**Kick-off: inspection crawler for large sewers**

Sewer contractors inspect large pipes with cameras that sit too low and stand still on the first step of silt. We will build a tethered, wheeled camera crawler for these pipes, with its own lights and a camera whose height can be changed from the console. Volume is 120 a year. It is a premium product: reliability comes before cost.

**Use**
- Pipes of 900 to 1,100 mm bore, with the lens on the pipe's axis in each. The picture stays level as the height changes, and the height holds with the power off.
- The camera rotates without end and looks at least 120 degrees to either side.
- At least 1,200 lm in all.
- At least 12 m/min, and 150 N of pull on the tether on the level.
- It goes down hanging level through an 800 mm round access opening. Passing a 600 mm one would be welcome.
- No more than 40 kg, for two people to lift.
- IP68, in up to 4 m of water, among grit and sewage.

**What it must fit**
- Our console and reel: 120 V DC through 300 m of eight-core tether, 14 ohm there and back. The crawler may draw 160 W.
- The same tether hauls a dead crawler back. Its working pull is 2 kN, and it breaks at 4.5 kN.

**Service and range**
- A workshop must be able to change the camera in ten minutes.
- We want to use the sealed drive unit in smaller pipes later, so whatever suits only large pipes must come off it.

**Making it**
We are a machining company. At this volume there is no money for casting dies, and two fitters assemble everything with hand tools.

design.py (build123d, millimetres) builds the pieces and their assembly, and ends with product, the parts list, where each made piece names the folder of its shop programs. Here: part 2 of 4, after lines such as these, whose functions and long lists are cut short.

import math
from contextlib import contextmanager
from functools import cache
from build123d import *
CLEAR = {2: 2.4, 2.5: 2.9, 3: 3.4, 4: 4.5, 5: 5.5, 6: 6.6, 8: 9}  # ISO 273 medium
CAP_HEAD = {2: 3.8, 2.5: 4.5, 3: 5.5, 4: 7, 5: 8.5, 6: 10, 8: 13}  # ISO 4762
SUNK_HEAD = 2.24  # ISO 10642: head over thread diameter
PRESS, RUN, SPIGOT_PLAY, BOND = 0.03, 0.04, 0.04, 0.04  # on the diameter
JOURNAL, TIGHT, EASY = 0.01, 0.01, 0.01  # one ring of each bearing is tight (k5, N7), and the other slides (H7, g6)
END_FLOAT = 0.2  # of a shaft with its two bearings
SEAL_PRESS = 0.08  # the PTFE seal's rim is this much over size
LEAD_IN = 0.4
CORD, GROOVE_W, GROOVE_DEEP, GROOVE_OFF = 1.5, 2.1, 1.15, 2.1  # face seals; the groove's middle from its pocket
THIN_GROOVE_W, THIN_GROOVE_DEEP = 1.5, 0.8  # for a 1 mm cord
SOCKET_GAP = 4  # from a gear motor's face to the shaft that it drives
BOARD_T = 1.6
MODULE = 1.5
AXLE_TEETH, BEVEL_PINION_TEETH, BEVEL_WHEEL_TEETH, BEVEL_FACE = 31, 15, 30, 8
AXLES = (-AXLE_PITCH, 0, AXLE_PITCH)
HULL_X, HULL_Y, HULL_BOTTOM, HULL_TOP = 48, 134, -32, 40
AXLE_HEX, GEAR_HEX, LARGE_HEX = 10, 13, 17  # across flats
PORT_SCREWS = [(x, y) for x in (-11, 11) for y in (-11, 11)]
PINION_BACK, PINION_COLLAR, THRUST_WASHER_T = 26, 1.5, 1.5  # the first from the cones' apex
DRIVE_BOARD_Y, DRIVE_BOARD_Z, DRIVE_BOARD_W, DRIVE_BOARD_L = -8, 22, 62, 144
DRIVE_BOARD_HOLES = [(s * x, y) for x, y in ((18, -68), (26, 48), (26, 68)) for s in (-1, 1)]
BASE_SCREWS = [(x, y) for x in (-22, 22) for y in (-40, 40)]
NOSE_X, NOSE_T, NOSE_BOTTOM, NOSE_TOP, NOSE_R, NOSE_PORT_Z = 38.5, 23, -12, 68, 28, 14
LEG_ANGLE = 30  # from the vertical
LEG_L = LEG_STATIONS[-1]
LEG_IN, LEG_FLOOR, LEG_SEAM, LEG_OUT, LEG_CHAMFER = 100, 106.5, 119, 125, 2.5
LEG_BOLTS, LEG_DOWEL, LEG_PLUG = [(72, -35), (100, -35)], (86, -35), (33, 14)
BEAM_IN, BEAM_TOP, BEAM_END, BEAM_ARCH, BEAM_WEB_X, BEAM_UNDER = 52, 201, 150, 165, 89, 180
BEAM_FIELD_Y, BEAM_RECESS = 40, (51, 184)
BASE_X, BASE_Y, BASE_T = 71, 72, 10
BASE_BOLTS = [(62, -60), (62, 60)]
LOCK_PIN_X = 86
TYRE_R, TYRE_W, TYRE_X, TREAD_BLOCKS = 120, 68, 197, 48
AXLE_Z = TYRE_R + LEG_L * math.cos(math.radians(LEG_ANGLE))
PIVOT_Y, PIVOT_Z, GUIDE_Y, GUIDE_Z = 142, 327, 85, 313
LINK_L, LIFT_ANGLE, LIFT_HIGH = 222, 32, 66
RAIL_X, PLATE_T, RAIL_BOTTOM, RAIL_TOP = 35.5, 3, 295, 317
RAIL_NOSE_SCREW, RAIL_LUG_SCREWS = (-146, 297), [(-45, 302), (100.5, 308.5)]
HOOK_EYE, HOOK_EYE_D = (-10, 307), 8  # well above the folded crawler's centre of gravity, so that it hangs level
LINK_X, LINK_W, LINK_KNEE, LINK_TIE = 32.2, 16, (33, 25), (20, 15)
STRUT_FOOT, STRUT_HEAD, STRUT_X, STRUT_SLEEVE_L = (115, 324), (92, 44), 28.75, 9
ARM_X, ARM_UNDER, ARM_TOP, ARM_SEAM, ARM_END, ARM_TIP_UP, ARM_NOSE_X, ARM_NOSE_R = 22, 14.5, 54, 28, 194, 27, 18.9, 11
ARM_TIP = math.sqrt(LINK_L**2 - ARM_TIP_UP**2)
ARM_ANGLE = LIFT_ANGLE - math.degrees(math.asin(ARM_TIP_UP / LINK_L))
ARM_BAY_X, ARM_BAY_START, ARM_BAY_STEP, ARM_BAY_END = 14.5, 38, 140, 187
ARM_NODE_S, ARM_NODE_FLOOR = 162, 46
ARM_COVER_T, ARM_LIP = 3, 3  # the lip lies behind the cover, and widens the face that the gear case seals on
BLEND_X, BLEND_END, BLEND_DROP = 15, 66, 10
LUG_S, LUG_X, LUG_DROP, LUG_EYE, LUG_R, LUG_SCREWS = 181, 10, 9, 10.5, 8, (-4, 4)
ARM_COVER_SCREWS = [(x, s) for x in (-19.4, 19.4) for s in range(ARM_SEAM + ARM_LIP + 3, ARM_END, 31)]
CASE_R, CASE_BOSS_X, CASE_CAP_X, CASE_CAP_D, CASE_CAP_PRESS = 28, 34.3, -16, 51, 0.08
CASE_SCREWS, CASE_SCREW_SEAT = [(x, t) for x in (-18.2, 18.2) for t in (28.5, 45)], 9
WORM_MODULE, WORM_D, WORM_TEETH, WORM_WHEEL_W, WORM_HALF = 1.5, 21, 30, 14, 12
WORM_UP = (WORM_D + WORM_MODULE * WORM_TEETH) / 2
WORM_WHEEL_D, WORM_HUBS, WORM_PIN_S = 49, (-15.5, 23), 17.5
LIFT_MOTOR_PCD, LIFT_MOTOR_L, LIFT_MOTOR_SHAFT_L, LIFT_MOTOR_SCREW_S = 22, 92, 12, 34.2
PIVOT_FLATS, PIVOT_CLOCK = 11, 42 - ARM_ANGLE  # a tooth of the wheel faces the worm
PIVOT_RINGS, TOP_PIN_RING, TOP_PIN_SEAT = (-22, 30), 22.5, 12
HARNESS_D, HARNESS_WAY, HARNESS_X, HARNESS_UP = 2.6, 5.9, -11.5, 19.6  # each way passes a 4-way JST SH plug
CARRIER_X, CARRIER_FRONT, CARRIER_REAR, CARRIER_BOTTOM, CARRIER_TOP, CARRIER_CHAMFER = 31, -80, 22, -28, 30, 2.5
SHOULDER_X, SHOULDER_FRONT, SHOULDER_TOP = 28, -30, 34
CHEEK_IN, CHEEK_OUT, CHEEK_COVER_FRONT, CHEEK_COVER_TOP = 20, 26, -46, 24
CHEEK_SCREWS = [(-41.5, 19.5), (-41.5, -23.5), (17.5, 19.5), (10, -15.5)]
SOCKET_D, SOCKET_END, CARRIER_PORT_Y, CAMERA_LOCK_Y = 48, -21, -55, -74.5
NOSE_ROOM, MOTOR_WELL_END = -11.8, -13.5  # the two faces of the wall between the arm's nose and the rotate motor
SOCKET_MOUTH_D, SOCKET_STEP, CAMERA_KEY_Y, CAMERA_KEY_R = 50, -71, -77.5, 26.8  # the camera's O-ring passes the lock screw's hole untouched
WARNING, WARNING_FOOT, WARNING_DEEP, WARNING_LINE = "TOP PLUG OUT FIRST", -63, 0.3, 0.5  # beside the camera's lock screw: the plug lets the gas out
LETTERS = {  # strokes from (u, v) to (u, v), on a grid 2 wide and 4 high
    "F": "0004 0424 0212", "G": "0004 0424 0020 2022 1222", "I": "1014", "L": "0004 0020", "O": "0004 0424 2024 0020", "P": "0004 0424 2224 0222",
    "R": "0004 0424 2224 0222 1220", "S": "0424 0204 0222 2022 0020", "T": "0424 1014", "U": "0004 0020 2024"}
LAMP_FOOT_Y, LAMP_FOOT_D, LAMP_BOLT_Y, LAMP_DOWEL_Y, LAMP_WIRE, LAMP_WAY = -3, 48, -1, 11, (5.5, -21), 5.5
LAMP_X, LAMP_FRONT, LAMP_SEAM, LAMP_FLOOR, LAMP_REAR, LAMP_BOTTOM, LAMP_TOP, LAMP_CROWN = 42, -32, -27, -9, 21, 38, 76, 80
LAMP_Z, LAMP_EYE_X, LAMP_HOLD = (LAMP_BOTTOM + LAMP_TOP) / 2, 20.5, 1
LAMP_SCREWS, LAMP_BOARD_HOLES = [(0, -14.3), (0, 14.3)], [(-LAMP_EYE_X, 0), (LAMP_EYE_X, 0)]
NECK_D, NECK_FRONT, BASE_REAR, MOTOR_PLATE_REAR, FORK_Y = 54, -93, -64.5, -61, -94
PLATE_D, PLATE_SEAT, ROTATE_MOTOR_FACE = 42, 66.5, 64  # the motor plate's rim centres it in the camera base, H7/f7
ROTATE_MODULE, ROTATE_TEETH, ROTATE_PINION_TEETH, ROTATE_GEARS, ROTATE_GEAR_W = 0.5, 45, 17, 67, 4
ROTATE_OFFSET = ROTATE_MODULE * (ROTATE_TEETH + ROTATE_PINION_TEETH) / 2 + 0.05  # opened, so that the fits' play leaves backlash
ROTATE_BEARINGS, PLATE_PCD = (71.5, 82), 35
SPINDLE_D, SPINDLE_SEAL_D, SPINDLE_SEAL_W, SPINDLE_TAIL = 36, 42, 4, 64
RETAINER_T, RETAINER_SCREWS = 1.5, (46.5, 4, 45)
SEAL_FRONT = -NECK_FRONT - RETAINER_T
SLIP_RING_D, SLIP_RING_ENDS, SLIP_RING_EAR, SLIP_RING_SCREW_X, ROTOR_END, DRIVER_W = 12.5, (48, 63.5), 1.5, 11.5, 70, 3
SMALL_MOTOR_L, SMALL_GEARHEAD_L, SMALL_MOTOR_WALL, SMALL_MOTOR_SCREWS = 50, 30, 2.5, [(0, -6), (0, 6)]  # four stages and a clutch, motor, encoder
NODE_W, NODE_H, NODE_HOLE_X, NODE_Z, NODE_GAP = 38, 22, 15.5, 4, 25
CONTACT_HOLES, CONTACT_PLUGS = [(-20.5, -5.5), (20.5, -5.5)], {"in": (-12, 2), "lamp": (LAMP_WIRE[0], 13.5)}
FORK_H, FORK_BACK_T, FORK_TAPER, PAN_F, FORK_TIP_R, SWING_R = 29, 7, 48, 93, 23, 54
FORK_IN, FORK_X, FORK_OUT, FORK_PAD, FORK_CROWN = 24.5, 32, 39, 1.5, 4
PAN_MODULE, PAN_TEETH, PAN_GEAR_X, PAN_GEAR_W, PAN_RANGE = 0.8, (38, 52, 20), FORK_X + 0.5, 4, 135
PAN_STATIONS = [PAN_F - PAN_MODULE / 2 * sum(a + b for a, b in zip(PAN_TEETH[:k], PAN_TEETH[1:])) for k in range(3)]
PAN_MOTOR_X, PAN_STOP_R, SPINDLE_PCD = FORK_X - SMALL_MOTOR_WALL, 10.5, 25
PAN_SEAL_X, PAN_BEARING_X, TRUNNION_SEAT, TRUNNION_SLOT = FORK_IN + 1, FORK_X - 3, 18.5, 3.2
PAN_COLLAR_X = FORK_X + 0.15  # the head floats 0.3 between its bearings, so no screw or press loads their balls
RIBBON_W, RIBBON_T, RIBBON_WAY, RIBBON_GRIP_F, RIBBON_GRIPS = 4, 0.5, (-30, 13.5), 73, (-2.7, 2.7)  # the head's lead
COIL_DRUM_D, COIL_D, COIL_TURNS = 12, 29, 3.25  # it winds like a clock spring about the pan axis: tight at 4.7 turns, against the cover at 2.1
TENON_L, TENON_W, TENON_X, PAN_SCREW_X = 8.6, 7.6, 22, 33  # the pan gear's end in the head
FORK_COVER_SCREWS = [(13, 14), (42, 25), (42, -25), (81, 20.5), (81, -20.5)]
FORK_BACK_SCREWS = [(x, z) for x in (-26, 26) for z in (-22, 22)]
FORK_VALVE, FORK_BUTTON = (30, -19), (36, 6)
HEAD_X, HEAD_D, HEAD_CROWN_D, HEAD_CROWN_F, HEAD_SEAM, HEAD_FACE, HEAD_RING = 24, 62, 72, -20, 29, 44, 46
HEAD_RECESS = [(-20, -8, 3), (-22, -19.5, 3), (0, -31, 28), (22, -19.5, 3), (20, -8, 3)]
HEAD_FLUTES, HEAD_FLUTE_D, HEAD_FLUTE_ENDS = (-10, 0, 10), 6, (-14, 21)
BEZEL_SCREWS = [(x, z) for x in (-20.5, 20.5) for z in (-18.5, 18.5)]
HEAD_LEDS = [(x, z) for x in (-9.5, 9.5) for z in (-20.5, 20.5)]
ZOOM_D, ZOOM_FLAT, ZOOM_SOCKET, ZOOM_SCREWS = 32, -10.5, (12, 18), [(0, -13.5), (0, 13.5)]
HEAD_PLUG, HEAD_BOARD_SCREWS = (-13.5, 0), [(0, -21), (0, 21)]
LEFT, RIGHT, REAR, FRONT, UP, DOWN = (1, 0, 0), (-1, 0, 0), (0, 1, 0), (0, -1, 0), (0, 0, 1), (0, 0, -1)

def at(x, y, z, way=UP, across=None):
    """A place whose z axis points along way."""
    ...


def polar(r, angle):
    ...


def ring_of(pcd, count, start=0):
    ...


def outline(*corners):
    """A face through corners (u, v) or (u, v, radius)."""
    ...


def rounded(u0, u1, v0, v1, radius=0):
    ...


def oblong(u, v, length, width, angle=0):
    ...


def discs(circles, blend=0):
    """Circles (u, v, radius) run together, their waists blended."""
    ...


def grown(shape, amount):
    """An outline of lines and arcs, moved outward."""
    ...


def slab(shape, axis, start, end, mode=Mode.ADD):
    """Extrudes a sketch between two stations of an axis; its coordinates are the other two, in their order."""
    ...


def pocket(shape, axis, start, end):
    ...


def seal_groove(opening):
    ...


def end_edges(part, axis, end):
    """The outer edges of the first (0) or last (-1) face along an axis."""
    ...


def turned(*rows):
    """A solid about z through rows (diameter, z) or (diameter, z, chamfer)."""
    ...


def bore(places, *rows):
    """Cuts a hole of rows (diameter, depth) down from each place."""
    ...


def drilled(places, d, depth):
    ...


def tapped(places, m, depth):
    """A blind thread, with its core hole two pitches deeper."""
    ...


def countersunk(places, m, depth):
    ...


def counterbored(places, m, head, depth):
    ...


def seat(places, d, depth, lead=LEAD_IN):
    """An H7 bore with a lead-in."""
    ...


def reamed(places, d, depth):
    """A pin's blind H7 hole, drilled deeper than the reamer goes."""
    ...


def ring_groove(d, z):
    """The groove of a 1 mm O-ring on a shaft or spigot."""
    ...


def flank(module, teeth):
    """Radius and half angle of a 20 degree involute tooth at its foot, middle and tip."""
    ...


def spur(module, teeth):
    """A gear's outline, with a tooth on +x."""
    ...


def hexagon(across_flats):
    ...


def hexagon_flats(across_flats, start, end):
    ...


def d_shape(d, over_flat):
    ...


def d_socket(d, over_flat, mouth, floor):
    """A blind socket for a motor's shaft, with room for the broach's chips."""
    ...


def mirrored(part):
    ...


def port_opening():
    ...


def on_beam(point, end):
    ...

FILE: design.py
def make_side_beam():
    foot, horn, arch = TYRE_R + 6, BEAM_END + 14, 205
    to_axle = LEG_ANGLE + math.degrees(math.atan(LEG_DOWEL[1] / LEG_DOWEL[0]))
    with BuildPart() as beam:
        with BuildSketch(Plane.YZ.offset(BEAM_IN)):
            add(outline((-horn, foot + 40, 8), (-horn, foot), (horn, foot), (horn, foot + 40, 8), (BEAM_END - 4, BEAM_TOP, 16), (4 - BEAM_END, BEAM_TOP, 16)))
            with Locations((0, BEAM_ARCH - arch)):
                Circle(arch, mode=Mode.SUBTRACT)
            with Locations(*[on_beam((LEG_L, 0), end) for end in (-1, 1)]):
                Circle(33, mode=Mode.SUBTRACT)  # round the bearing caps
        extrude(amount=LEG_IN - BEAM_IN)
        pocket(rounded(0, BASE_X + 0.1, -BASE_Y - 0.1, BASE_Y + 0.1, 7), "z", BEAM_TOP - BASE_T, BEAM_TOP)
        pocket(rounded(-200, 200, 0, BEAM_UNDER), "x", BEAM_IN, BEAM_WEB_X)
        drilled([at(x, y, BEAM_TOP) for x, y in BASE_BOLTS], 8, BEAM_TOP - BEAM_UNDER)
        tapped([at(LOCK_PIN_X, 0, BEAM_TOP)], 6, 11)
        drilled([at(BEAM_WEB_X, *on_beam(p, end), RIGHT) for p in LEG_BOLTS for end in (-1, 1)], CLEAR[8], LEG_IN - BEAM_WEB_X)
        pocket(rounded(-BEAM_FIELD_Y, BEAM_FIELD_Y, foot, BEAM_TOP), "x", LEG_IN - 0.5, LEG_IN)
        for end in (-1, 1):
            pocket(oblong(end * BEAM_RECESS[0], BEAM_RECESS[1], 20, 8, 90 + end * LEG_ANGLE), "x", LEG_IN - 2, LEG_IN)
            pocket(oblong(*on_beam(LEG_DOWEL, end), 10, 8 + RUN, 90 + end * to_axle), "x", LEG_IN - 8.6, LEG_IN)  # the dowel only clocks the leg
    return beam.part


def make_base_plate():
    with BuildPart() as plate:
        slab(rounded(-BASE_X, BASE_X, -BASE_Y, BASE_Y, 8), "z", BEAM_TOP - BASE_T, BEAM_TOP)
        slab(rounded(4 - HULL_X, HULL_X - 4, 6 - BASE_Y, BASE_Y - 6, 8), "z", BEAM_TOP, AXLE_Z + HULL_BOTTOM)  # the tractor's saddle
        drilled([at(s * x, y, BEAM_TOP) for x, y in BASE_BOLTS for s in (-1, 1)], CLEAR[8], BASE_T)
        counterbored([at(x, y, BEAM_TOP - BASE_T, DOWN) for x, y in BASE_SCREWS], 6, 7.5, 30)
    return plate.part


def make_lowering_pin():
    with BuildPart() as pin:  # a guide rope's claw takes its neck, while the crawler hangs by the rails' eyes
        add(turned((0, -9), (6, -9, 0.7), (6, -2), (4.5, -2), (4.5, 0), (11, 0), (11, 18, 0.5), (6, 18), (6, 23), (10, 23), (10, 27, 0.8), (0, 27)))
        pocket(discs([(0, 0, 10)]) - rounded(-4, 4, -6, 6), "z", 23, 27)  # spanner flats
    return pin.part


# Lift. The arm's pieces have the base pivot as their origin and reach along -y.
def pivot_section(play=0):
    """The pivot shaft's end, a square with turned corners."""
    half = PIVOT_FLATS / 2 + play
    return discs([(0, 0, 7.5 + play)]) & rounded(-half, half, -half, half)


def make_rail():
    front, tab = 2.5 - HULL_Y - NOSE_T, RAIL_NOSE_SCREW[1] - 11
    with BuildPart() as rail:
        slab(outline((front, tab, 3), (-HULL_Y - 1, tab, 6), (-HULL_Y - 1, RAIL_BOTTOM, 1.5), (PIVOT_Y - 20, RAIL_BOTTOM, 20), (PIVOT_Y + 20, PIVOT_Z - 2, 12),
                     (PIVOT_Y + 6, PIVOT_Z + 18, 12), (GUIDE_Y, GUIDE_Z + 8, 60), (GUIDE_Y - 35, RAIL_TOP, 60), (front, RAIL_TOP, 2)), "z", 0, PLATE_T)
        pocket(discs([(y, RAIL_BOTTOM - 26, 35) for y in AXLES[::2]]), "z", 0, PLATE_T)  # arches over the axles
        pocket(Pos(PIVOT_Y, PIVOT_Z) * Rot(0, 0, PIVOT_CLOCK) * pivot_section(0.05), "z", 0, PLATE_T)
        drilled([at(*p, PLATE_T) for p in (RAIL_NOSE_SCREW, (GUIDE_Y, GUIDE_Z), *RAIL_LUG_SCREWS)], CLEAR[5], PLATE_T)
        drilled([at(*HOOK_EYE, PLATE_T)], HOOK_EYE_D, PLATE_T)
        drilled([at(*STRUT_FOOT, PLATE_T)], 3, PLATE_T)
    return rail.part


def make_guide_link():
    with BuildPart() as link:
        with BuildSketch():
            with BuildLine() as middle:
                FilletPolyline((0, 0), LINK_KNEE, (LINK_L, 0), radius=24)
                offset(amount=LINK_W / 2)
            make_face(middle.edges())
        extrude(amount=PLATE_T, dir=UP)
        drilled([at(0, 0, PLATE_T), at(LINK_L, 0, PLATE_T)], 10, PLATE_T)  # H7, for bushes 8 x 10
        drilled([at(*LINK_TIE, PLATE_T)], CLEAR[3], PLATE_T)
    return link.part


def make_guide_rod():
    shoulder, d = LINK_X - 1.2, 8 - RUN
    with BuildPart() as rod:
        add(turned((0, -RAIL_X), (d, -RAIL_X, 0.3), (d, -shoulder), (11, -shoulder), (11, shoulder), (d, shoulder), (d, RAIL_X, 0.3), (0, RAIL_X)))
        tapped([at(0, 0, RAIL_X), at(0, 0, -RAIL_X, DOWN)], 5, 11)
    return rod.part


def make_link_tie():
    with BuildPart() as tie:
        add(turned((0, -LINK_X), (7, -LINK_X, 0.3), (7, LINK_X, 0.3), (0, LINK_X)))
        tapped([at(0, 0, LINK_X), at(0, 0, -LINK_X, DOWN)], 3, 6)
    return tie.part


def make_link_pin():
    with BuildPart() as pin:
        add(turned((0, 0), (8 - RUN, 0, 0.3), (8 - RUN, 4.5), (14, 4.5), (14, 7.5, 1), (0, 7.5)))
        countersunk([at(0, 0, 7.5)], 4, 7.5)
    return pin.part


def make_strut_sleeve():
    with BuildPart() as sleeve:
        add(turned((3.2, 0), (8, 0), (8, 4.5, 0.3), (5 - RUN, 4.5), (5 - RUN, STRUT_SLEEVE_L, 0.3), (3.2, STRUT_SLEEVE_L)))
    return sleeve.part


def make_pivot_shaft():
    end, d, collar = RAIL_X + PLATE_T - 0.2, 15 - RUN, WORM_WHEEL_W / 2
    with BuildPart() as shaft:
        add(turned((0, -end), (d, -end, LEAD_IN), (d, -collar), (19, -collar, LEAD_IN), (19, collar, LEAD_IN), (d, collar), (d, end, LEAD_IN), (0, end)))
        hexagon_flats(LARGE_HEX + PRESS, -collar, collar)
        for s in (-1, 1):
            pocket(discs([(0, 0, 12)]) - pivot_section(), "z", s * RAIL_X, s * end)
        for z in PIVOT_RINGS:
            ring_groove(15, z)
        tapped([at(0, 0, end)], 5, 10)
        seat([at(0, 0, -end, DOWN)], 7, end - collar)  # the harness's way
        pocket(rounded(-2.2, 2.2, -34.5, -25, 2.1), "y", -10, 0)
        pocket(rounded(-2.2, 2.2, -19, -9, 2.1), "y", 0, 10)
    return shaft.part


def worm_shaft_blank():
    start, end, d = WORM_HUBS[0] - 8, ARM_BAY_START - SOCKET_GAP, 10 - EASY
    return turned((0, start), (d, start, 0.6), (d, end, 0.6), (0, end))


def make_worm_shaft():  # the motor's shaft floats in its socket, and takes no thrust
    with BuildPart() as shaft:
        add(worm_shaft_blank())
        d_socket(6, 5.5, ARM_BAY_START - SOCKET_GAP, ARM_BAY_START - LIFT_MOTOR_SHAFT_L - 0.5)
        drilled([at(5, 0, WORM_PIN_S, LEFT)], 3, 10)
    return shaft.part


def arm_section(under):
    return outline((-ARM_X, under), (ARM_X, under), (ARM_X, ARM_TOP - 2), (ARM_X - 2, ARM_TOP), (2 - ARM_X, ARM_TOP), (-ARM_X, ARM_TOP - 2))


def stop_lug():
    """Meets the lid's rear face when the lift is right up."""
    with BuildSketch() as shape:
        Circle(CASE_R)
        add(Rot(0, 0, ARM_ANGLE + LIFT_HIGH - LIFT_ANGLE) * rounded(HULL_Y - PIVOT_Y, 4, -CASE_R - 9.5, 0))
        fillet(shape.vertices().filter_by(lambda p: abs(math.hypot(p.X, p.Y) - CASE_R) < 1e-4 and p.Y < -1), 4.5)
    return shape.sketch


def case_opening():
    """Takes in the worm's front bearing and the harness's way."""
    worm, way = Vector(0, WORM_UP), Vector(HARNESS_X, HARNESS_UP)
    with BuildSketch() as shape:
        add(discs([(0, WORM_UP, 13.1)]))
        SlotCenterPoint((worm + way) / 2, way, HARNESS_WAY - 0.3)
        fillet(shape.vertices().sort_by_distance(way)[2:4], 6)
    return shape.sketch


def make_gear_case():
    floor = ARM_SEAM - WORM_HUBS[0] + 8
    with BuildPart() as case:
        slab(arm_section(0), "y", -ARM_SEAM, CASE_R)
        slab(discs([(0, 0, CASE_R)]), "x", -ARM_X, ARM_X)
        slab(stop_lug(), "x", -10, 10)
        with Locations(at(0, 0, 0, LEFT)):
            add(turned((0, ARM_X), (26, ARM_X), (26, CASE_BOSS_X, 1), (0, CASE_BOSS_X)))
        seat([at(-ARM_X, 0, 0, RIGHT)], CASE_CAP_D, ARM_X + CASE_CAP_X)
        drilled([at(-ARM_X, 0, 0, RIGHT)], WORM_WHEEL_D + 1, ARM_X + WORM_WHEEL_W / 2 + END_FLOAT)
        seat([at(CASE_BOSS_X, 0, 0, LEFT)], 17, CASE_BOSS_X)  # bush 15 x 17
        mouth = [at(0, -ARM_SEAM, WORM_UP, FRONT)]
        seat(mouth, 26 + EASY, floor)  # bearings 7000; the front one stands out and centres the arm
        drilled(mouth, 21, floor + 0.5)
        pocket(seal_groove(case_opening()), "y", -ARM_SEAM, GROOVE_DEEP - ARM_SEAM)  # the screws stay outside it
        drilled([at(HARNESS_X, -ARM_SEAM, HARNESS_UP, FRONT)], HARNESS_WAY, ARM_SEAM)
        counterbored([at(x, CASE_R, t, REAR) for x, t in CASE_SCREWS], 3, CASE_R - CASE_SCREW_SEAT, CASE_R + ARM_SEAM)
    return case.part


def make_case_cap():
    with BuildPart() as cap:  # bush 15 x 17; once the worm is out, a push on the pivot shaft frees it
        add(turned((17, -CASE_CAP_X), (CASE_CAP_D + CASE_CAP_PRESS, -CASE_CAP_X, 0.3), (CASE_CAP_D + CASE_CAP_PRESS, ARM_X), (26, ARM_X), (26, 25.5, 1), (17, 25.5, LEAD_IN)))
    return cap.part


def arm_bay(end):
    reliefs = [(s * (ARM_BAY_X - 2.5), -ARM_BAY_START - 3.5, 4.5) for s in (-1, 1)]  # the motor's face lies flat
    return rounded(-ARM_BAY_X, ARM_BAY_X, -end, -ARM_BAY_START, 4.5) + discs(reliefs)


def arm_opening():
    """Takes in the bay with its reliefs."""
    wide, narrow = ARM_BAY_X + 2, ARM_BAY_X - 0.3
    half = [(narrow, -ARM_BAY_END, 4.5), (narrow, -ARM_BAY_START - 17, 10), (wide, -ARM_BAY_START - 9, 10), (wide, 1 - ARM_BAY_START, 4.5)]
    return outline(*half, *[(-u, v, r) for u, v, r in reversed(half)])


def make_arm():
    with BuildPart() as arm:
        slab(arm_section(ARM_UNDER), "y", -ARM_END, -ARM_SEAM)
        slab(arm_section(ARM_UNDER - ARM_COVER_T), "y", -ARM_SEAM - ARM_LIP, -ARM_SEAM)
        slab(rounded(-ARM_TIP, -ARM_END, ARM_TIP_UP - ARM_NOSE_R, ARM_TIP_UP + ARM_NOSE_R) + discs([(-ARM_TIP, ARM_TIP_UP, ARM_NOSE_R)]), "x", -ARM_NOSE_X, ARM_NOSE_X)
        pocket(arm_bay(ARM_BAY_END), "z", ARM_UNDER, ARM_NODE_FLOOR)
        pocket(arm_bay(ARM_BAY_STEP), "z", ARM_UNDER, ARM_TOP - 5)
        mouth, proud = [at(0, -ARM_SEAM, WORM_UP, REAR)], WORM_HUBS[1] + 8 - ARM_SEAM
        seat(mouth, 26 + EASY, proud + END_FLOAT / 2)  # bearing 7000
        drilled(mouth, 21, proud + 0.6)
        drilled(mouth, 14, ARM_BAY_START - ARM_SEAM)  # H7, centres the motor
        counterbored([at(u, -ARM_SEAM, WORM_UP + v, REAR) for u, v in ring_of(LIFT_MOTOR_PCD, 4, 45)], 2.5, LIFT_MOTOR_SCREW_S - ARM_SEAM, ARM_BAY_START - ARM_SEAM + 1)
        drilled([at(HARNESS_X, -ARM_SEAM, HARNESS_UP, REAR)], HARNESS_WAY, 14)
        tapped([at(x, -ARM_SEAM, t, REAR) for x, t in CASE_SCREWS], 3, 8.8)
        tapped([at(x, -s, ARM_UNDER, DOWN) for x, s in ARM_COVER_SCREWS], 2.5, 6.5)
        tapped([at(0, s * NODE_HOLE_X - ARM_NODE_S, ARM_NODE_FLOOR, DOWN) for s in (-1, 1)], 2, 4)
        for s, way in ((1, LEFT), (-1, RIGHT)):
            seat([at(s * ARM_NOSE_X, -ARM_TIP, ARM_TIP_UP, way)], TOP_PIN_SEAT, ARM_NOSE_X, 0.3)
            tapped([at(s * ARM_X, -STRUT_HEAD[0], STRUT_HEAD[1], way)], 3, 5.8)
        drilled([at(0, -ARM_TIP - ARM_NOSE_R, ARM_TIP_UP, FRONT)], 7, ARM_TIP + ARM_NOSE_R - ARM_BAY_END)  # the harness's way
    return arm.part


def make_arm_cover():
    rear = -ARM_SEAM - ARM_LIP - 0.2
    with BuildPart() as cover:
        slab(rounded(-ARM_X, ARM_X, -ARM_END, rear, 2), "z", 0, ARM_COVER_T)
        with BuildSketch(Plane.YZ):  # blends the arm's underside into the gear case's round
            with BuildLine():
                Polyline((-BLEND_END, 0), (rear, 0), (rear, -0.3), (rear + ARM_LIP, -0.3), (rear + ARM_LIP, -BLEND_DROP), (rear, -BLEND_DROP))
                RadiusArc((-BLEND_END, 0), (rear, -BLEND_DROP), 70)
            make_face()
        extrude(amount=BLEND_X, both=True)
        pocket(seal_groove(arm_opening()), "z", ARM_COVER_T - GROOVE_DEEP, ARM_COVER_T)
        drilled([at(x, -s, ARM_COVER_T) for x, s in ARM_COVER_SCREWS], CLEAR[2.5], ARM_COVER_T)
        drilled([at(x, -LUG_S, ARM_COVER_T) for x in LUG_SCREWS], CLEAR[3], ARM_COVER_T)
    return cover.part


def make_strap_lug():
    with BuildPart() as lug:  # its screws' heads take the strap that holds the lift folded
        slab(outline((-LUG_R - 3, 0), (-LUG_R, -LUG_DROP - LUG_R, LUG_R), (LUG_R, -LUG_DROP - LUG_R, LUG_R), (LUG_R + 3, 0)), "x", -LUG_X, LUG_X)
        drilled([at(LUG_X, 0, -LUG_EYE, LEFT)], 5, 2 * LUG_X)
        tapped([at(x, 0, 0) for x in LUG_SCREWS], 3, 5.8)
        drilled([at(x, 0, 0) for x in LUG_SCREWS], 6.2, THIN_GROOVE_DEEP)
    return lug.part


def make_top_pin():  # hollow, for the harness
    end, tight = CHEEK_OUT - 0.2, TOP_PIN_SEAT + PRESS
    with BuildPart() as pin:  # its shoulder stops on the arm, and a puller screws into its M10 x 1
        add(turned((9, 10, 0.3), (tight, 10, LEAD_IN), (tight, ARM_NOSE_X), (14 - RUN, ARM_NOSE_X), (14 - RUN, end, 0.3), (10, end), (10, end - 6), (9, end - 6)))
        ring_groove(14, TOP_PIN_RING)
    return pin.part


def carrier_side(front, top):
    return outline((front, CARRIER_BOTTOM), (CARRIER_REAR, CARRIER_BOTTOM, 28), (CARRIER_REAR, top), (front, top))


def carrier_opening():
    return rounded(-38.5, 9, -9, 9.5, 5)


def warning_lines():
    """The warning's strokes, to be read from below with the camera's end up."""
    with BuildSketch() as shape:
        for k, letter in enumerate(WARNING):
            for stroke in LETTERS.get(letter, "").split():
                u0, v0, u1, v1 = map(int, stroke)
                with Locations((3 * k + (u0 + u1 + 1 - 3 * len(WARNING)) / 2, WARNING_FOOT - (v0 + v1) / 2)):
                    Rectangle(math.hypot(u1 - u0, v1 - v0), WARNING_LINE, rotation=math.degrees(math.atan2(v0 - v1, u1 - u0)))
    return shape.sketch


def make_carrier():
    with BuildPart() as carrier:
        slab(carrier_side(CARRIER_FRONT, CARRIER_TOP), "x", -CARRIER_X, CARRIER_X)
        chamfer(end_edges(carrier, Axis.Y, 0).filter_by(Axis.Z), CARRIER_CHAMFER)
        chamfer(end_edges(carrier, Axis.Z, -1).filter_by(Axis.Y), CARRIER_CHAMFER)
        slab(outline((-SHOULDER_X, SHOULDER_FRONT, 16), (SHOULDER_X, SHOULDER_FRONT, 16), (SHOULDER_X, CARRIER_REAR), (-SHOULDER_X, CARRIER_REAR)), "z", CARRIER_TOP, SHOULDER_TOP)
        chamfer(end_edges(carrier, Axis.Z, -1).sort_by(Axis.Y)[:-1], 2)
        slab(discs([(0, LAMP_FOOT_Y, LAMP_FOOT_D / 2)]), "z", SHOULDER_TOP, LAMP_BOTTOM)
        reliefs = [oblong(s * (CHEEK_IN - 5.1), 0, 33, 10.2, 90) for s in (-1, 1)]  # the bushes' flanges lie flat
        pocket(rounded(-CHEEK_IN, CHEEK_IN, NOSE_ROOM, 40) + reliefs, "z", CARRIER_BOTTOM, 17)  # the arm's nose swings here
        for s, way in ((1, LEFT), (-1, RIGHT)):
            pocket(rounded(CHEEK_COVER_FRONT, 40, -40, CHEEK_COVER_TOP, 4), "x", s * CHEEK_OUT, s * CARRIER_X)
            pocket(rounded(-72, -53, -3, 24, 4), "x", s * (CARRIER_X - 1.5), s * CARRIER_X)  # finger hold
            drilled([at(s * CHEEK_OUT, 0, 0, way)], 16, CHEEK_OUT - CHEEK_IN)  # H7, for a bush 14 x 16
            pocket(seal_groove(carrier_opening()), "x", s * (CHEEK_OUT - GROOVE_DEEP), s * CHEEK_OUT)
            tapped([at(s * CHEEK_OUT, y, z, way) for y, z in CHEEK_SCREWS], 2.5, 6.5)
            tapped([at(s * CARRIER_X, GUIDE_Y - PIVOT_Y, GUIDE_Z - PIVOT_Z, way)], 4, 6.5)
        pocket(rounded(-38, -19, -2, 9, 3.5), "x", -CHEEK_OUT, -16)  # the harness's window
        seat([at(0, CARRIER_FRONT, 0, FRONT)], SOCKET_MOUTH_D, SOCKET_STEP - CARRIER_FRONT, 0.6)
        seat([at(0, SOCKET_STEP, 0, FRONT)], SOCKET_D, SOCKET_END - SOCKET_STEP, 0.7)
        pocket(oblong(0, 2 - ROTATE_OFFSET, 20.5, 16.5, 90), "y", SOCKET_END, MOTOR_WELL_END)  # the rotate motor's tail
        pocket(oblong(0, CAMERA_KEY_R - 3, 9.2, 3.1, 90), "y", CARRIER_FRONT, CAMERA_KEY_Y + 2)  # the camera's keyway
        tapped([at(x, SOCKET_END, z, FRONT) for x, z in CONTACT_HOLES], 2, 4)
        countersunk([at(0, CAMERA_LOCK_Y, CARRIER_BOTTOM, DOWN)], 4, 6)
        pocket(warning_lines(), "z", CARRIER_BOTTOM, CARRIER_BOTTOM + WARNING_DEEP)
        drilled([at(0, CARRIER_PORT_Y, CARRIER_TOP)], 12, 10)
        pocket(Pos(0, CARRIER_PORT_Y) * seal_groove(port_opening()), "z", CARRIER_TOP - GROOVE_DEEP, CARRIER_TOP)
        tapped([at(x, CARRIER_PORT_Y + y, CARRIER_TOP) for x, y in PORT_SCREWS], 2.5, 5)
        tapped([at(0, LAMP_BOLT_Y, LAMP_BOTTOM)], 6, 13)
        seat([at(0, LAMP_DOWEL_Y, LAMP_BOTTOM)], 8, 8.6)
        drilled([at(*LAMP_WIRE, LAMP_BOTTOM)], LAMP_WAY, 19)
    return carrier.part


@cache
def make_left_carrier_cover():
    with BuildPart() as cover:
        slab(carrier_side(CHEEK_COVER_FRONT + 0.2, CHEEK_COVER_TOP - 0.2), "x", CHEEK_OUT, CARRIER_X)
        fillet(cover.edges().filter_by(Axis.X).group_by(Axis.Z)[-1].sort_by(Axis.Y)[0], 4)
        chamfer(end_edges(cover, Axis.X, -1), 0.6)
        pocket(rounded(-30, 5, -4, 7, 3.5), "x", CHEEK_OUT, CARRIER_X - 1.2)  # cable channel
        counterbored([at(CARRIER_X, y, z, LEFT) for y, z in CHEEK_SCREWS], 2.5, 2.6, CARRIER_X - CHEEK_OUT)
    return cover.part


def make_right_carrier_cover():
    return mirrored(make_left_carrier_cover())


# Lamp
def lamp_outline():
    return rounded(-LAMP_X, LAMP_X, LAMP_BOTTOM, LAMP_TOP, 8)


def lamp_opening(inset=0):
    with BuildSketch() as shape:
        add(discs([(s * LAMP_EYE_X, 0, 14.5 - inset) for s in (-1, 1)]))
        Rectangle(2 * LAMP_EYE_X, 16 - 2 * inset)
        fillet(shape.vertices().filter_by_position(Axis.X, -LAMP_EYE_X, LAMP_EYE_X), 5 + inset)
    return shape.sketch


def make_lamp_housing():
    with BuildPart() as housing:
        slab(lamp_outline(), "y", LAMP_SEAM, LAMP_REAR)
        chamfer(end_edges(housing, Axis.Y, -1), 2)
        with Locations((0, LAMP_BOLT_Y)):
            add(turned((0, LAMP_TOP), (38, LAMP_TOP), (38, LAMP_CROWN, 3), (0, LAMP_CROWN)))
        for s in (-1, 1):
            pocket(oblong(LAMP_FOOT_Y, LAMP_Z, 16, 7), "x", s * (LAMP_X - LAMP_HOLD), s * LAMP_X)  # finger hold
        pocket(Pos(0, LAMP_Z) * lamp_opening(), "y", LAMP_SEAM, LAMP_FLOOR)
        pocket(Pos(0, LAMP_Z) * seal_groove(lamp_opening()), "y", LAMP_SEAM, LAMP_SEAM + GROOVE_DEEP)
        tapped([at(x, LAMP_SEAM, LAMP_Z + z, FRONT) for x, z in LAMP_SCREWS], 3, 6)
        tapped([at(x, LAMP_FLOOR, LAMP_Z + z, FRONT) for x, z in LAMP_BOARD_HOLES], 2, 5.5)
        counterbored([at(0, LAMP_BOLT_Y, LAMP_CROWN)], 6, 10, LAMP_CROWN - LAMP_BOTTOM)
        seat([at(0, LAMP_DOWEL_Y, LAMP_BOTTOM, DOWN)], 8, 8.6)
        drilled([at(*LAMP_WIRE, LAMP_BOTTOM, DOWN)], LAMP_WAY, 16)
    return housing.part


def make_lamp_front():
    eyes = [at(s * LAMP_EYE_X, LAMP_FRONT, LAMP_Z, FRONT) for s in (-1, 1)]
    with BuildPart() as front:
        slab(lamp_outline(), "y", LAMP_FRONT, LAMP_SEAM)
        chamfer(end_edges(front, Axis.Y, 0), 1)
        bore(eyes, (31.4, 0), (31.4, 3), (26, 3), (26, LAMP_SEAM - LAMP_FRONT))
        countersunk([at(x, LAMP_FRONT, LAMP_Z + z, FRONT) for x, z in LAMP_SCREWS], 3, LAMP_SEAM - LAMP_FRONT)
    return front.part


# Camera. Pieces about the rotate axis are built about z, forward from the lift's top pivot.
def make_camera_base():
    rear, face, spigot, collar = -BASE_REAR, -CARRIER_FRONT, SOCKET_D - SPIGOT_PLAY, SOCKET_MOUTH_D - SPIGOT_PLAY
    (first, second), step, seal = ROTATE_BEARINGS, 0.3 - SOCKET_STEP, SEAL_FRONT - SPINDLE_SEAL_W
    with BuildPart() as base:  # bearings 6803; the motor plate's register is bored in one chucking with the rear one's seat
        add(turned((PLATE_D, rear, 0.3), (spigot, rear, 0.8), (spigot, 67), (45.7, 67), (45.7, 69), (spigot, 69), (spigot, step), (collar, step, LEAD_IN), (collar, face),
                   (NECK_D + 2, face), (NECK_D + 2, face + 6, 1), (NECK_D - 2, face + 6), (NECK_D - 2, SEAL_FRONT), (SPINDLE_SEAL_D, SEAL_FRONT, LEAD_IN), (SPINDLE_SEAL_D, seal),
                   (SPINDLE_D + 1, seal), (SPINDLE_D + 1, second + 5), (26 - TIGHT, second + 5, LEAD_IN), (26 - TIGHT, second), (23, second),
                   (23, first + 5), (26 - TIGHT, first + 5), (26 - TIGHT, first, 0.3), (27, first), (27, PLATE_SEAT), (PLATE_D, PLATE_SEAT)))
        pocket(discs([(0, -ROTATE_OFFSET, 5.3)]), "z", rear, first - 0.1)  # round the pinion
        tapped([at(u, v, PLATE_SEAT, DOWN) for u, v in ring_of(PLATE_PCD, 3, 90)], 2.5, 5.3)
        tapped([at(u, v, SEAL_FRONT) for u, v in ring_of(*RETAINER_SCREWS)], 2, 5.2)
        tapped([at(0, -SOCKET_MOUTH_D / 2, -CAMERA_LOCK_Y, FRONT)], 4, 8.2)
        reamed([at(0, CAMERA_KEY_R, -CAMERA_KEY_Y, REAR)], 3, 8)  # the key pin
    return base.part


def make_seal_retainer():
    with BuildPart() as retainer:  # holds the spindle's seal in against the gas, and keeps grit off its lip
        slab(discs([(0, 0, NECK_D / 2 - 1)]) - discs([(0, 0, SPINDLE_D / 2 + 0.5)]), "z", 0, RETAINER_T)
        countersunk([at(u, v, RETAINER_T) for u, v in ring_of(*RETAINER_SCREWS)], 2, RETAINER_T)
    return retainer.part

def make_spindle():
    first, flange, face, clip = ROTATE_BEARINGS[0], ROTATE_BEARINGS[1] + 5, -FORK_Y, ROTATE_GEARS - 1.1
    with BuildPart() as spindle:  # groove for a circlip DIN 471 12 x 1
        add(turned((7, SPINDLE_TAIL, 0.3), (12, SPINDLE_TAIL, 0.2), (12, clip), (11.5, clip), (11.5, ROTATE_GEARS), (14.6, ROTATE_GEARS, 0.3), (14.6, first), (17 - EASY, first, LEAD_IN),
                   (17 - EASY, flange), (19.5, flange), (19.5, flange + 0.5), (SPINDLE_D, flange + 0.5, 0.8), (SPINDLE_D, face), (16 - SPIGOT_PLAY, face),
                   (16 - SPIGOT_PLAY, face + 3, LEAD_IN), (7, face + 3, LEAD_IN)))
        hexagon_flats(GEAR_HEX - RUN, ROTATE_GEARS, first)
        pocket(oblong(0, 0, 20, DRIVER_W + 0.2), "z", SPINDLE_TAIL, SPINDLE_TAIL + 1.5)  # turns the slip ring's rotor, and leaves it free to float
        drilled([at(u, v, face) for u, v in ring_of(SPINDLE_PCD, 4, 45)], 3, face - flange)
        drilled([at(0, SPINDLE_PCD / 2, face)], 2.2, face - flange)  # gas way
    return spindle.part


def make_rotate_gear():
    with BuildPart() as gear:
        slab(spur(ROTATE_MODULE, ROTATE_TEETH), "z", ROTATE_GEARS, ROTATE_GEARS + ROTATE_GEAR_W)
        slab(discs([(0, 0, 9.75)]), "z", ROTATE_GEARS, ROTATE_BEARINGS[0])
        pocket(hexagon(GEAR_HEX), "z", ROTATE_GEARS, ROTATE_BEARINGS[0])
    return gear.part


def pinion_bore():
    return d_shape(3 + BOND, 2.5 + BOND)  # bonded onto a 3 mm shaft, whose flat carries the torque


def small_pinion(module, teeth, width):
    with BuildPart() as pinion:
        slab(spur(module, teeth) - pinion_bore(), "z", 0, width)
    return pinion.part


def make_rotate_pinion():
    return small_pinion(ROTATE_MODULE, ROTATE_PINION_TEETH, ROTATE_GEAR_W)


def make_motor_plate():
    rear, rim, nose = -MOTOR_PLATE_REAR, PLATE_D - SPIGOT_PLAY, SLIP_RING_ENDS[1]
    with BuildPart() as plate:  # three screws free it, with motor, pinion and slip ring
        add(turned((SLIP_RING_D, rear, 0.3), (rim, rear, 0.5), (rim, PLATE_SEAT, 0.3), (19, PLATE_SEAT), (19, nose), (SLIP_RING_D, nose)))
        pocket(oblong(0, -ROTATE_OFFSET - 5, 26.4, 16.4, 90), "z", rear, ROTATE_MOTOR_FACE)
        drilled([at(0, -ROTATE_OFFSET, PLATE_SEAT)], 6, SMALL_MOTOR_WALL)  # H7, centres the motor
        countersunk([at(v, u - ROTATE_OFFSET, PLATE_SEAT) for u, v in SMALL_MOTOR_SCREWS], 2, SMALL_MOTOR_WALL)
        drilled([at(u, v, PLATE_SEAT) for u, v in ring_of(PLATE_PCD, 3, 90)], CLEAR[2.5], PLATE_SEAT - rear)
        drilled([at(s * x, y, PLATE_SEAT) for x, y in ((NODE_HOLE_X, NODE_Z), (SLIP_RING_SCREW_X, 0)) for s in (-1, 1)], 2, PLATE_SEAT - rear)
    return plate.part


def fork_side():
    reach = math.hypot(PAN_F - FORK_TAPER, FORK_H)
    along, up = polar(FORK_TIP_R, math.degrees(math.atan2(FORK_H, PAN_F - FORK_TAPER) + math.acos(FORK_TIP_R / reach)))
    with BuildSketch() as shape:
        with BuildLine():
            Polyline((along - PAN_F, -up), (-FORK_TAPER, -FORK_H), (-FORK_BACK_T, -FORK_H), (-FORK_BACK_T, FORK_H), (-FORK_TAPER, FORK_H), (along - PAN_F, up))
            ThreePointArc((along - PAN_F, up), (-PAN_F - FORK_TIP_R, 0), (along - PAN_F, -up))
        make_face()
    return shape.sketch


def fork_crown():
    """The bridge is arched above and below, from cheek to cheek."""
    with BuildSketch() as shape:
        with BuildLine():
            for s in (-1, 1):
                ThreePointArc((-FORK_IN, s * FORK_H), (0, s * (FORK_H + FORK_CROWN)), (FORK_IN, s * FORK_H))
                Line((s * FORK_IN, -FORK_H), (s * FORK_IN, FORK_H))
        make_face()
    return shape.sketch


def fork_opening():
    return rounded(-21, 21, -19, 19, 5)


@cache
def pan_opening():
    """Takes in the gears on the left, and on the right the head's lead with its way."""
    way = (RIBBON_WAY[0] - 3, RIBBON_WAY[1] - 4, 9.5)
    return discs([*[(-f, 0, PAN_MODULE * (teeth / 2 + 1) + 0.7) for f, teeth in zip(PAN_STATIONS, PAN_TEETH)], way], blend=4.5)


def flange_opening():
    return discs([(0, 0, 13.9)])


def make_fork_back():
    with BuildPart() as back:
        slab(rounded(-FORK_OUT, FORK_OUT, -FORK_H, FORK_H, 4) + fork_crown(), "y", -FORK_BACK_T, 0)
        chamfer(end_edges(back, Axis.Y, -1), 2.5)
        seat([at(0, 0, 0, REAR)], 16, FORK_BACK_T)
        pocket(seal_groove(flange_opening()), "y", -GROOVE_DEEP, 0)
        countersunk([at(u, -FORK_BACK_T, v, FRONT) for u, v in ring_of(SPINDLE_PCD, 4, 45)], 3, FORK_BACK_T)
        countersunk([at(x, 0, z, REAR) for x, z in FORK_BACK_SCREWS], 3, FORK_BACK_T)
        drilled([at(0, 0, SPINDLE_PCD / 2, REAR)], 2.2, FORK_BACK_T)  # gas way
        tapped([at(s * NODE_HOLE_X, -FORK_BACK_T, 0, FRONT) for s in (-1, 1)], 2, 4)
    return back.part


def make_fork():
    motor = -PAN_STATIONS[2]
    with BuildPart() as fork:
        slab(fork_side(), "x", -FORK_X, FORK_X)
        slab(fork_crown(), "y", -FORK_TAPER, -FORK_BACK_T)
        pocket(rounded(-FORK_IN, FORK_IN, -2 * PAN_F, SWING_R - PAN_F, 6.2), "z", -FORK_H - FORK_CROWN, FORK_H + FORK_CROWN)  # the head swings here
        pocket(fork_opening(), "y", -34, -FORK_BACK_T)
        pocket(seal_groove(fork_opening()), "y", -FORK_BACK_T - GROOVE_DEEP, -FORK_BACK_T)
        tapped([at(x, -FORK_BACK_T, z, REAR) for x, z in FORK_BACK_SCREWS], 3, 6)
        drilled([at(-FORK_X, motor, 0, RIGHT)], 17, FORK_X + PAN_MOTOR_X)
        drilled([at(-FORK_X, *RIBBON_WAY, RIGHT)], 8, 16)
        reamed([at(-FORK_X, -RIBBON_GRIP_F, z, RIGHT) for z in RIBBON_GRIPS], 3, 3.5)
        tapped([at(FORK_X, -PAN_F - PAN_STOP_R, 0, LEFT)], 2.5, 4.7)
        valve = [at(FORK_X, -FORK_VALVE[0], FORK_VALVE[1], LEFT)]  # fills the camera and the lift with gas
        tapped(valve, 6, 7.5)
        drilled(valve, 4.5, 18)
        drilled([at(FORK_X, motor, 0, LEFT)], 6.05, SMALL_MOTOR_WALL)
        countersunk([at(FORK_X, motor + u, v, LEFT) for u, v in SMALL_MOTOR_SCREWS], 2, SMALL_MOTOR_WALL)
        for s, way in ((1, LEFT), (-1, RIGHT)):
            pocket(seal_groove(pan_opening()), "x", s * (FORK_X - GROOVE_DEEP), s * FORK_X)
            pivot = [at(s * FORK_X, -PAN_F, 0, way)]
            seat(pivot, 15 - TIGHT, FORK_X - PAN_BEARING_X, 0.3)  # bearing 6700
            seat([at(s * PAN_BEARING_X, -PAN_F, 0, way)], 14, PAN_BEARING_X - PAN_SEAL_X, 0.2)  # shaft seal 10 x 14 x 3
            drilled(pivot, 10.5, FORK_X - FORK_IN)
            drilled([at(s * FORK_X, -PAN_STATIONS[1], 0, way)], 3, FORK_X - FORK_IN)
            tapped([at(s * FORK_X, -f, z, way) for f, z in FORK_COVER_SCREWS], 2.5, FORK_X - FORK_IN)
    return fork.part


@cache
def fork_cover():
    with BuildPart() as cover:
        slab(fork_side(), "x", FORK_X, FORK_OUT)
        chamfer(end_edges(cover, Axis.X, -1).sort_by(Axis.Y)[:-1], 3)
        slab(outline((-PAN_F - 15, -13.5, 13), (-74, -17, 3), (-74, 17, 3), (-PAN_F - 15, 13.5, 13)), "x", FORK_OUT, FORK_OUT + FORK_PAD)
        chamfer(end_edges(cover, Axis.X, -1), 1)
        pocket(pan_opening(), "x", FORK_X, PAN_GEAR_X + PAN_GEAR_W + 0.5)
        bore([at(FORK_OUT, -PAN_STATIONS[1], 0, LEFT)], (11.6, 0), (11.6, THIN_GROOVE_DEEP), (9, THIN_GROOVE_DEEP), (9, 3))
        counterbored([at(FORK_OUT, -f, z, LEFT) for f, z in FORK_COVER_SCREWS], 2.5, 3.2, FORK_OUT - FORK_X)
    return cover.part


def make_left_fork_cover():
    with BuildPart() as cover:
        add(fork_cover())
        slab(discs([(-FORK_BUTTON[0], FORK_BUTTON[1], 4)]), "x", FORK_OUT, FORK_OUT + FORK_PAD)
        drilled([at(FORK_OUT, -FORK_VALVE[0], FORK_VALVE[1], LEFT)], 11, FORK_OUT - FORK_X)
    return cover.part


def make_right_fork_cover():
    return mirrored(fork_cover())


def make_cheek_cap():
    top = FORK_OUT + 2
    with BuildPart() as cap:  # its stem carries the pan idler
        add(turned((0, FORK_X), (9 - RUN, FORK_X, 0.3), (9 - RUN, FORK_OUT), (31, FORK_OUT), (31, top, 0.5), (0, top)))
        countersunk([at(0, 0, top)], 3, top - FORK_X)
        drilled([at(0, 0, FORK_X, DOWN)], 6.2, THIN_GROOVE_DEEP)
        drilled([at(0, s * 10.5, top) for s in (-1, 1)], 2.9, 2)  # pin spanner
    return cap.part


def trunnion_journal(tip):
    """Rows from the head to the collar: a cone opens the seal's lips, and the rest slides into a bearing 6700."""
    d = 10 - EASY
    return (tip, HEAD_X + 0.1), (d, PAN_SEAL_X), (d, PAN_COLLAR_X), (11.4, PAN_COLLAR_X)


def make_trunnion():
    end, tight = PAN_GEAR_X + PAN_GEAR_W, 9 + PRESS
    with BuildPart() as trunnion:  # its end is the drum of the head's lead, which is folded out through the slot; a puller screws into its M7
        add(turned((6, TRUNNION_SEAT, 0.3), (tight, TRUNNION_SEAT, 0.3), *trunnion_journal(tight), (COIL_DRUM_D, PAN_GEAR_X), (COIL_DRUM_D, end, 0.3), (7, end), (7, end - 8), (6, end - 8)))
        pocket(oblong(0, 0, 20, TRUNNION_SLOT, 90), "z", FORK_X, end)
    return trunnion.part


def pan_tenon(play=0):
    return rounded(-TENON_L / 2 - play, TENON_L / 2 + play, -TENON_W / 2 - play, TENON_W / 2 + play, 2.2)


def pan_gear_of(rim):
    end = PAN_GEAR_X + PAN_GEAR_W
    with BuildPart() as gear:  # its groove runs over a screw's head, and stops the head just past its range
        add(turned((0, TENON_X), (9.2, TENON_X, 0.3), *trunnion_journal(9.2), (11.4, end), (0, end)))
        pocket(discs([(0, 0, 5)]) - pan_tenon(), "z", TENON_X, HEAD_X + 0.1)
        slab(rim - discs([(0, 0, 5)]), "z", PAN_GEAR_X, end)
        counterbored([at(0, 0, end)], 3, end - PAN_SCREW_X, end - TENON_X)
        with BuildSketch(Plane.XY.offset(PAN_GEAR_X)):
            SlotArc(Edge.make_three_point_arc(*[polar(PAN_STOP_R, 180 + k * PAN_RANGE) for k in (-1, 0, 1)]), CAP_HEAD[2.5] + 0.4)
        extrude(amount=2.3, dir=UP, mode=Mode.SUBTRACT)
    return gear.part


def pan_gear_blank():
    return pan_gear_of(discs([(0, 0, PAN_MODULE * (PAN_TEETH[0] / 2 + 1))]))


def make_pan_gear():
    return pan_gear_of(spur(PAN_MODULE, PAN_TEETH[0]))


def make_pan_idler():
    with BuildPart() as gear:
        slab(spur(PAN_MODULE, PAN_TEETH[1]), "z", 0, PAN_GEAR_W)
        slab(discs([(0, 0, 7)]), "z", -0.4, PAN_GEAR_W + 0.4)
        seat([at(0, 0, PAN_GEAR_W + 0.4)], 9, PAN_GEAR_W + 0.8, 0.3)
    return gear.part


def make_pan_pinion():
    return small_pinion(PAN_MODULE, PAN_TEETH[2], PAN_GEAR_W)


def head_flats():
    for s in (-1, 1):
        pocket(rounded(-50, 50, -50, 50), "x", s * HEAD_X, s * 50)


def head_flute(x, side):
    """The two ends of a cooling flute's middle line."""
    radius = lambda f: (HEAD_D + (HEAD_CROWN_D - HEAD_D) * (HEAD_SEAM - f) / (HEAD_SEAM - HEAD_CROWN_F)) / 2
    return [Vector(x, side * (math.sqrt(radius(f) ** 2 - x**2) + 1.2), f) for f in HEAD_FLUTE_ENDS]


def head_blank():
    dome = math.hypot(HEAD_CROWN_D / 2, HEAD_CROWN_F)
    with BuildPart() as blank:
        with BuildSketch(Plane.XZ):
            with BuildLine():
                tail = polar(dome, -75)
                Polyline(tail, (0, tail[1]), (0, HEAD_SEAM), (HEAD_D / 2, HEAD_SEAM), (HEAD_CROWN_D / 2, HEAD_CROWN_F))
                RadiusArc((HEAD_CROWN_D / 2, HEAD_CROWN_F), tail, dome)
            make_face()
        revolve(axis=Axis.Z)
        seat([at(0, 0, HEAD_SEAM)], ZOOM_D + 2, 50)  # the zoom module's room
        seat([at(0, 0, HEAD_SEAM - 50)], ZOOM_D + 0.1, 8, 0.6)  # steadies its tail
    return blank.part


def make_head_shell():
    with BuildPart() as shell:
        add(head_blank())
        head_flats()
        tapped([at(x, z, HEAD_SEAM) for x, z in BEZEL_SCREWS], 2.5, 6)
        tapped([at(x, z, HEAD_SEAM) for x, z in HEAD_BOARD_SCREWS], 2, 5.5)
        for s in (-1, 1):
            pocket(outline(*HEAD_RECESS), "x", s * (HEAD_X - 1), s * HEAD_X)
        seat([at(-HEAD_X, 0, 0, RIGHT)], 9, HEAD_X - TRUNNION_SEAT, 0.3)
        drilled([at(-HEAD_X, 0, 0, RIGHT)], 6.5, 10)
        pocket(Rot(0, 0, 90) * pan_tenon(SPIGOT_PLAY / 2), "x", TENON_X, HEAD_X)
        bore([at(TENON_X, 0, 0, LEFT)], (6.2, 0), (6.2, THIN_GROOVE_DEEP), (3, THIN_GROOVE_DEEP), (3, 7))
        for start, end in (head_flute(x, side) for x in HEAD_FLUTES for side in (-1, 1)):
            with BuildSketch(Plane((start + end) / 2, end - start, LEFT)):
                SlotCenterToCenter((end - start).length, HEAD_FLUTE_D)
                split(bisect_by=Plane.XZ, keep=Keep.TOP if start.Y > 0 else Keep.BOTTOM)
            revolve(axis=Axis(start, end - start), mode=Mode.SUBTRACT)
    return shell.part


def head_opening(inset=0):
    half = [(13.5, -24, 6), (18.5, -4, 8), (18.5, 4, 8), (13.5, 24, 6)]
    shape = outline(*half, *[(-u, -v, r) for u, v, r in half])
    return grown(shape, -inset) if inset else shape


def bezel_blank():
    return turned((22, HEAD_SEAM), (HEAD_D, HEAD_SEAM), (HEAD_D, HEAD_FACE, 2), (34, HEAD_FACE), (34, HEAD_RING, 0.8), (28.4, HEAD_RING), (28.4, HEAD_RING - 4), (22, HEAD_RING - 4))


def make_bezel():
    with BuildPart() as bezel:
        add(bezel_blank())
        head_flats()
        pocket(head_opening(), "z", HEAD_SEAM, HEAD_SEAM + 7)
        pocket(seal_groove(head_opening()), "z", HEAD_SEAM, HEAD_SEAM + GROOVE_DEEP)
        bore([at(x, z, HEAD_FACE) for x, z in HEAD_LEDS], (9.4, 0), (9.4, 2), (6.5, 2), (6.5, 9))  # window and light guide
        counterbored([at(x, z, HEAD_FACE) for x, z in BEZEL_SCREWS], 2.5, 4, HEAD_FACE - HEAD_SEAM)
    return bezel.part


# Bare circuit boards
def board_of(shape, holes, d):
    with BuildPart() as board:
        slab(shape, "z", 0, BOARD_T)
        drilled([at(x, y, BOARD_T) for x, y in holes], d, BOARD_T)
    return board.part


def make_drive_board():
    return board_of(rounded(-DRIVE_BOARD_W / 2, DRIVE_BOARD_W / 2, -DRIVE_BOARD_L / 2, DRIVE_BOARD_L / 2, 3), DRIVE_BOARD_HOLES, 3.2)


def make_node_board():
    return board_of(rounded(-NODE_W / 2, NODE_W / 2, -NODE_H / 2, NODE_H / 2, 3), [(s * NODE_HOLE_X, 0) for s in (-1, 1)], 2.2)


def make_contact_board():
    return board_of(discs([(0, 0, SOCKET_D / 2 - 0.4)]) & rounded(-SOCKET_D, SOCKET_D, -9, 17) - discs([(0, -ROTATE_OFFSET, 10.5)]), CONTACT_HOLES, 2.2)


def make_head_board():
    return board_of(head_opening(0.3) - discs([(0, 0, 9.7)]), ZOOM_SCREWS + HEAD_BOARD_SCREWS, 2.2)


def make_lamp_board():
    return board_of(lamp_opening(0.5), LAMP_BOARD_HOLES, 2.2)


# Bought parts
@cache
def make_screw(standard, m, length):
    tip = ((0, -length), (m, -length, 0.12 * m))
    head, top = {
        "ISO4762": (((m, 0), (CAP_HEAD[m], 0), (CAP_HEAD[m], m, 0.1 * m)), m),
        "ISO10642": (((m, (1 - SUNK_HEAD) * m / 2), (SUNK_HEAD * m, 0)), 0),
        "ISO7380": (((m, 0), (1.9 * m, 0), (1.9 * m, 0.1 * m), (1.5 * m, 0.36 * m), (0.8 * m, 0.55 * m)), 0.55 * m),
    }.get(standard, (((m, 0),), 0))
    with BuildPart() as screw:
        add(turned(*tip, *head, (0, top)))
        if standard == "ISO4017":
            slab(hexagon(1.6 * m), "z", 0, 0.7 * m)
        else:
            pocket(hexagon((0.8 if standard == "ISO4762" else 0.62) * m), "z", top - 0.45 * m, top)
    return screw.part


def make_sleeve(inside, outside, length, edge=0.3):
    """A bearing's ring, a plain bush, or with no bore a pin or a pane."""
    with BuildPart() as sleeve:
        lead = (0.25,) if inside else ()
        add(turned((inside, 0, *lead), (outside, 0, edge), (outside, length, edge), (inside, length, *lead)))
    return sleeve.part


def make_flanged_bush(inside, flange, length):
    with BuildPart() as bush:
        add(turned((inside, 1 - length), (inside + 2 + PRESS, 1 - length, 0.3), (inside + 2 + PRESS, 0), (flange, 0), (flange, 1), (inside, 1, 0.3)))
    return bush.part


def make_shaft_seal(shaft, outside, width):
    rise = (outside - shaft) / 10
    half = [(outside, 0, 0.3), (outside - 3 * rise, 0), (outside - 3 * rise, 0.4 * width), (shaft + 4.5 * rise, 0.4 * width), (shaft + 4.5 * rise, 0.3), (shaft + 2 * rise, 0.3), (shaft - 0.1, 1.2)]
    with BuildPart() as seal:  # two sprung lips, back to back
        add(turned(*half, (shaft + 2.5 * rise, width / 2), *[(row[0], width - row[1], *row[2:]) for row in reversed(half)]))
    return seal.part


def make_spindle_seal():
    with BuildPart() as seal:  # an O-ring in its rim seals it to its bore, warm or cold, and keeps it from turning
        add([make_shaft_seal(SPINDLE_D + 0.1, SPINDLE_SEAL_D - 2, SPINDLE_SEAL_W), make_sleeve(SPINDLE_SEAL_D - 3.2, SPINDLE_SEAL_D + SEAL_PRESS, SPINDLE_SEAL_W)])
        ring_groove(SPINDLE_SEAL_D, SPINDLE_SEAL_W / 2)
    return seal.part


def make_o_ring(middle, cord):
    with BuildPart() as ring:
        Torus(middle / 2, cord / 2)
    return ring.part


def make_face_seal(groove):
    """An O-ring as it lies along the middle of its groove."""
    with BuildPart() as ring:
        with BuildSketch(Plane(groove @ 0, UP, groove % 0)):
            Circle(CORD / 2)
        sweep(path=groove)
    return ring.part


def make_circlip():
    with BuildPart() as clip:
        with BuildSketch():
            add(discs([(0, 0.4, 7.2), (-3.3, -6.4, 1.9), (3.3, -6.4, 1.9)]))
            Circle(5.75, mode=Mode.SUBTRACT)
            Rectangle(3.3, 12, align=(Align.CENTER, Align.MAX), mode=Mode.SUBTRACT)
        extrude(amount=1)
    return clip.part


def make_standoff(m, length, stud, across_flats):
    with BuildPart() as standoff:
        slab(hexagon(across_flats), "z", 0, length)
        slab(discs([(0, 0, m / 2)]), "z", -stud, 0)
        drilled([at(0, 0, length)], m, 2 * m)
    return standoff.part


def make_gear_motor(d, gearbox, length, boss, shaft, holes, m):
    """Gearhead, motor and encoder behind a mounting face on z = 0."""
    with BuildPart() as motor:
        add(turned((0, -6), (shaft + 0.1, -6), (shaft + 0.1, 1.5), (boss - SPIGOT_PLAY, 1.5, 0.3), (boss - SPIGOT_PLAY, 0), (d, 0, 0.3), (d, -gearbox), (d - 1, -gearbox),
                   (d - 1, -0.88 * length), (0.85 * d, -0.88 * length), (0.85 * d, -length, 0.5), (0, -length)))
        drilled([at(u, v, 0) for u, v in holes], m, 2 * m)
    return motor.part


def make_motor_shaft(d, over_flat, length):
    with BuildPart() as shaft:
        add(turned((0, -6), (d, -6), (d, length, 0.3), (0, length)))
        pocket(rounded(over_flat - d / 2, d, -d, d), "z", 3, length)
    return shaft.part


def bevel_gear(teeth, mate):
    """Straight bevel teeth on their root cone; the pitch cone's apex is the origin, and it opens toward +z."""
    cone = math.atan2(teeth, mate)
    reach = MODULE * math.hypot(teeth, mate) / 2
    back, toe = reach * math.tan(cone), 1 - BEVEL_FACE / reach
    side = [polar(r, a) for r, a in flank(MODULE, teeth / math.cos(cone))]
    side.insert(0, (back - 1.6 * MODULE, side[0][1]))
    on_cone = lambda r, y=0: Vector(r * math.cos(cone), y, reach / math.cos(cone) - r * math.sin(cone))
    heel = [on_cone(r, y) for r, y in side] + [on_cone(r, -y) for r, y in reversed(side)]
    root, rim = on_cone(back - 1.25 * MODULE), on_cone(back - 3 * MODULE)
    with BuildPart() as gear:
        add(turned((0, toe * root.Z), (2 * toe * root.X, toe * root.Z), (2 * root.X, root.Z), (2 * rim.X, rim.Z), (0, rim.Z)))
        tooth = Solid.make_loft([Wire.make_polygon([p * k for p in heel]) for k in (toe + 0.01, 0.99)], ruled=True)
        with PolarLocations(0, teeth):
            add(tooth)
    return gear.part


def make_bevel_pinion():
    with BuildPart() as pinion:
        add(bevel_gear(BEVEL_PINION_TEETH, BEVEL_WHEEL_TEETH))
        slab(discs([(0, 0, 7.5)]), "z", 22, PINION_BACK)
        pocket(d_shape(8 + BOND, 7 + BOND), "z", 10, PINION_BACK)
    return pinion.part
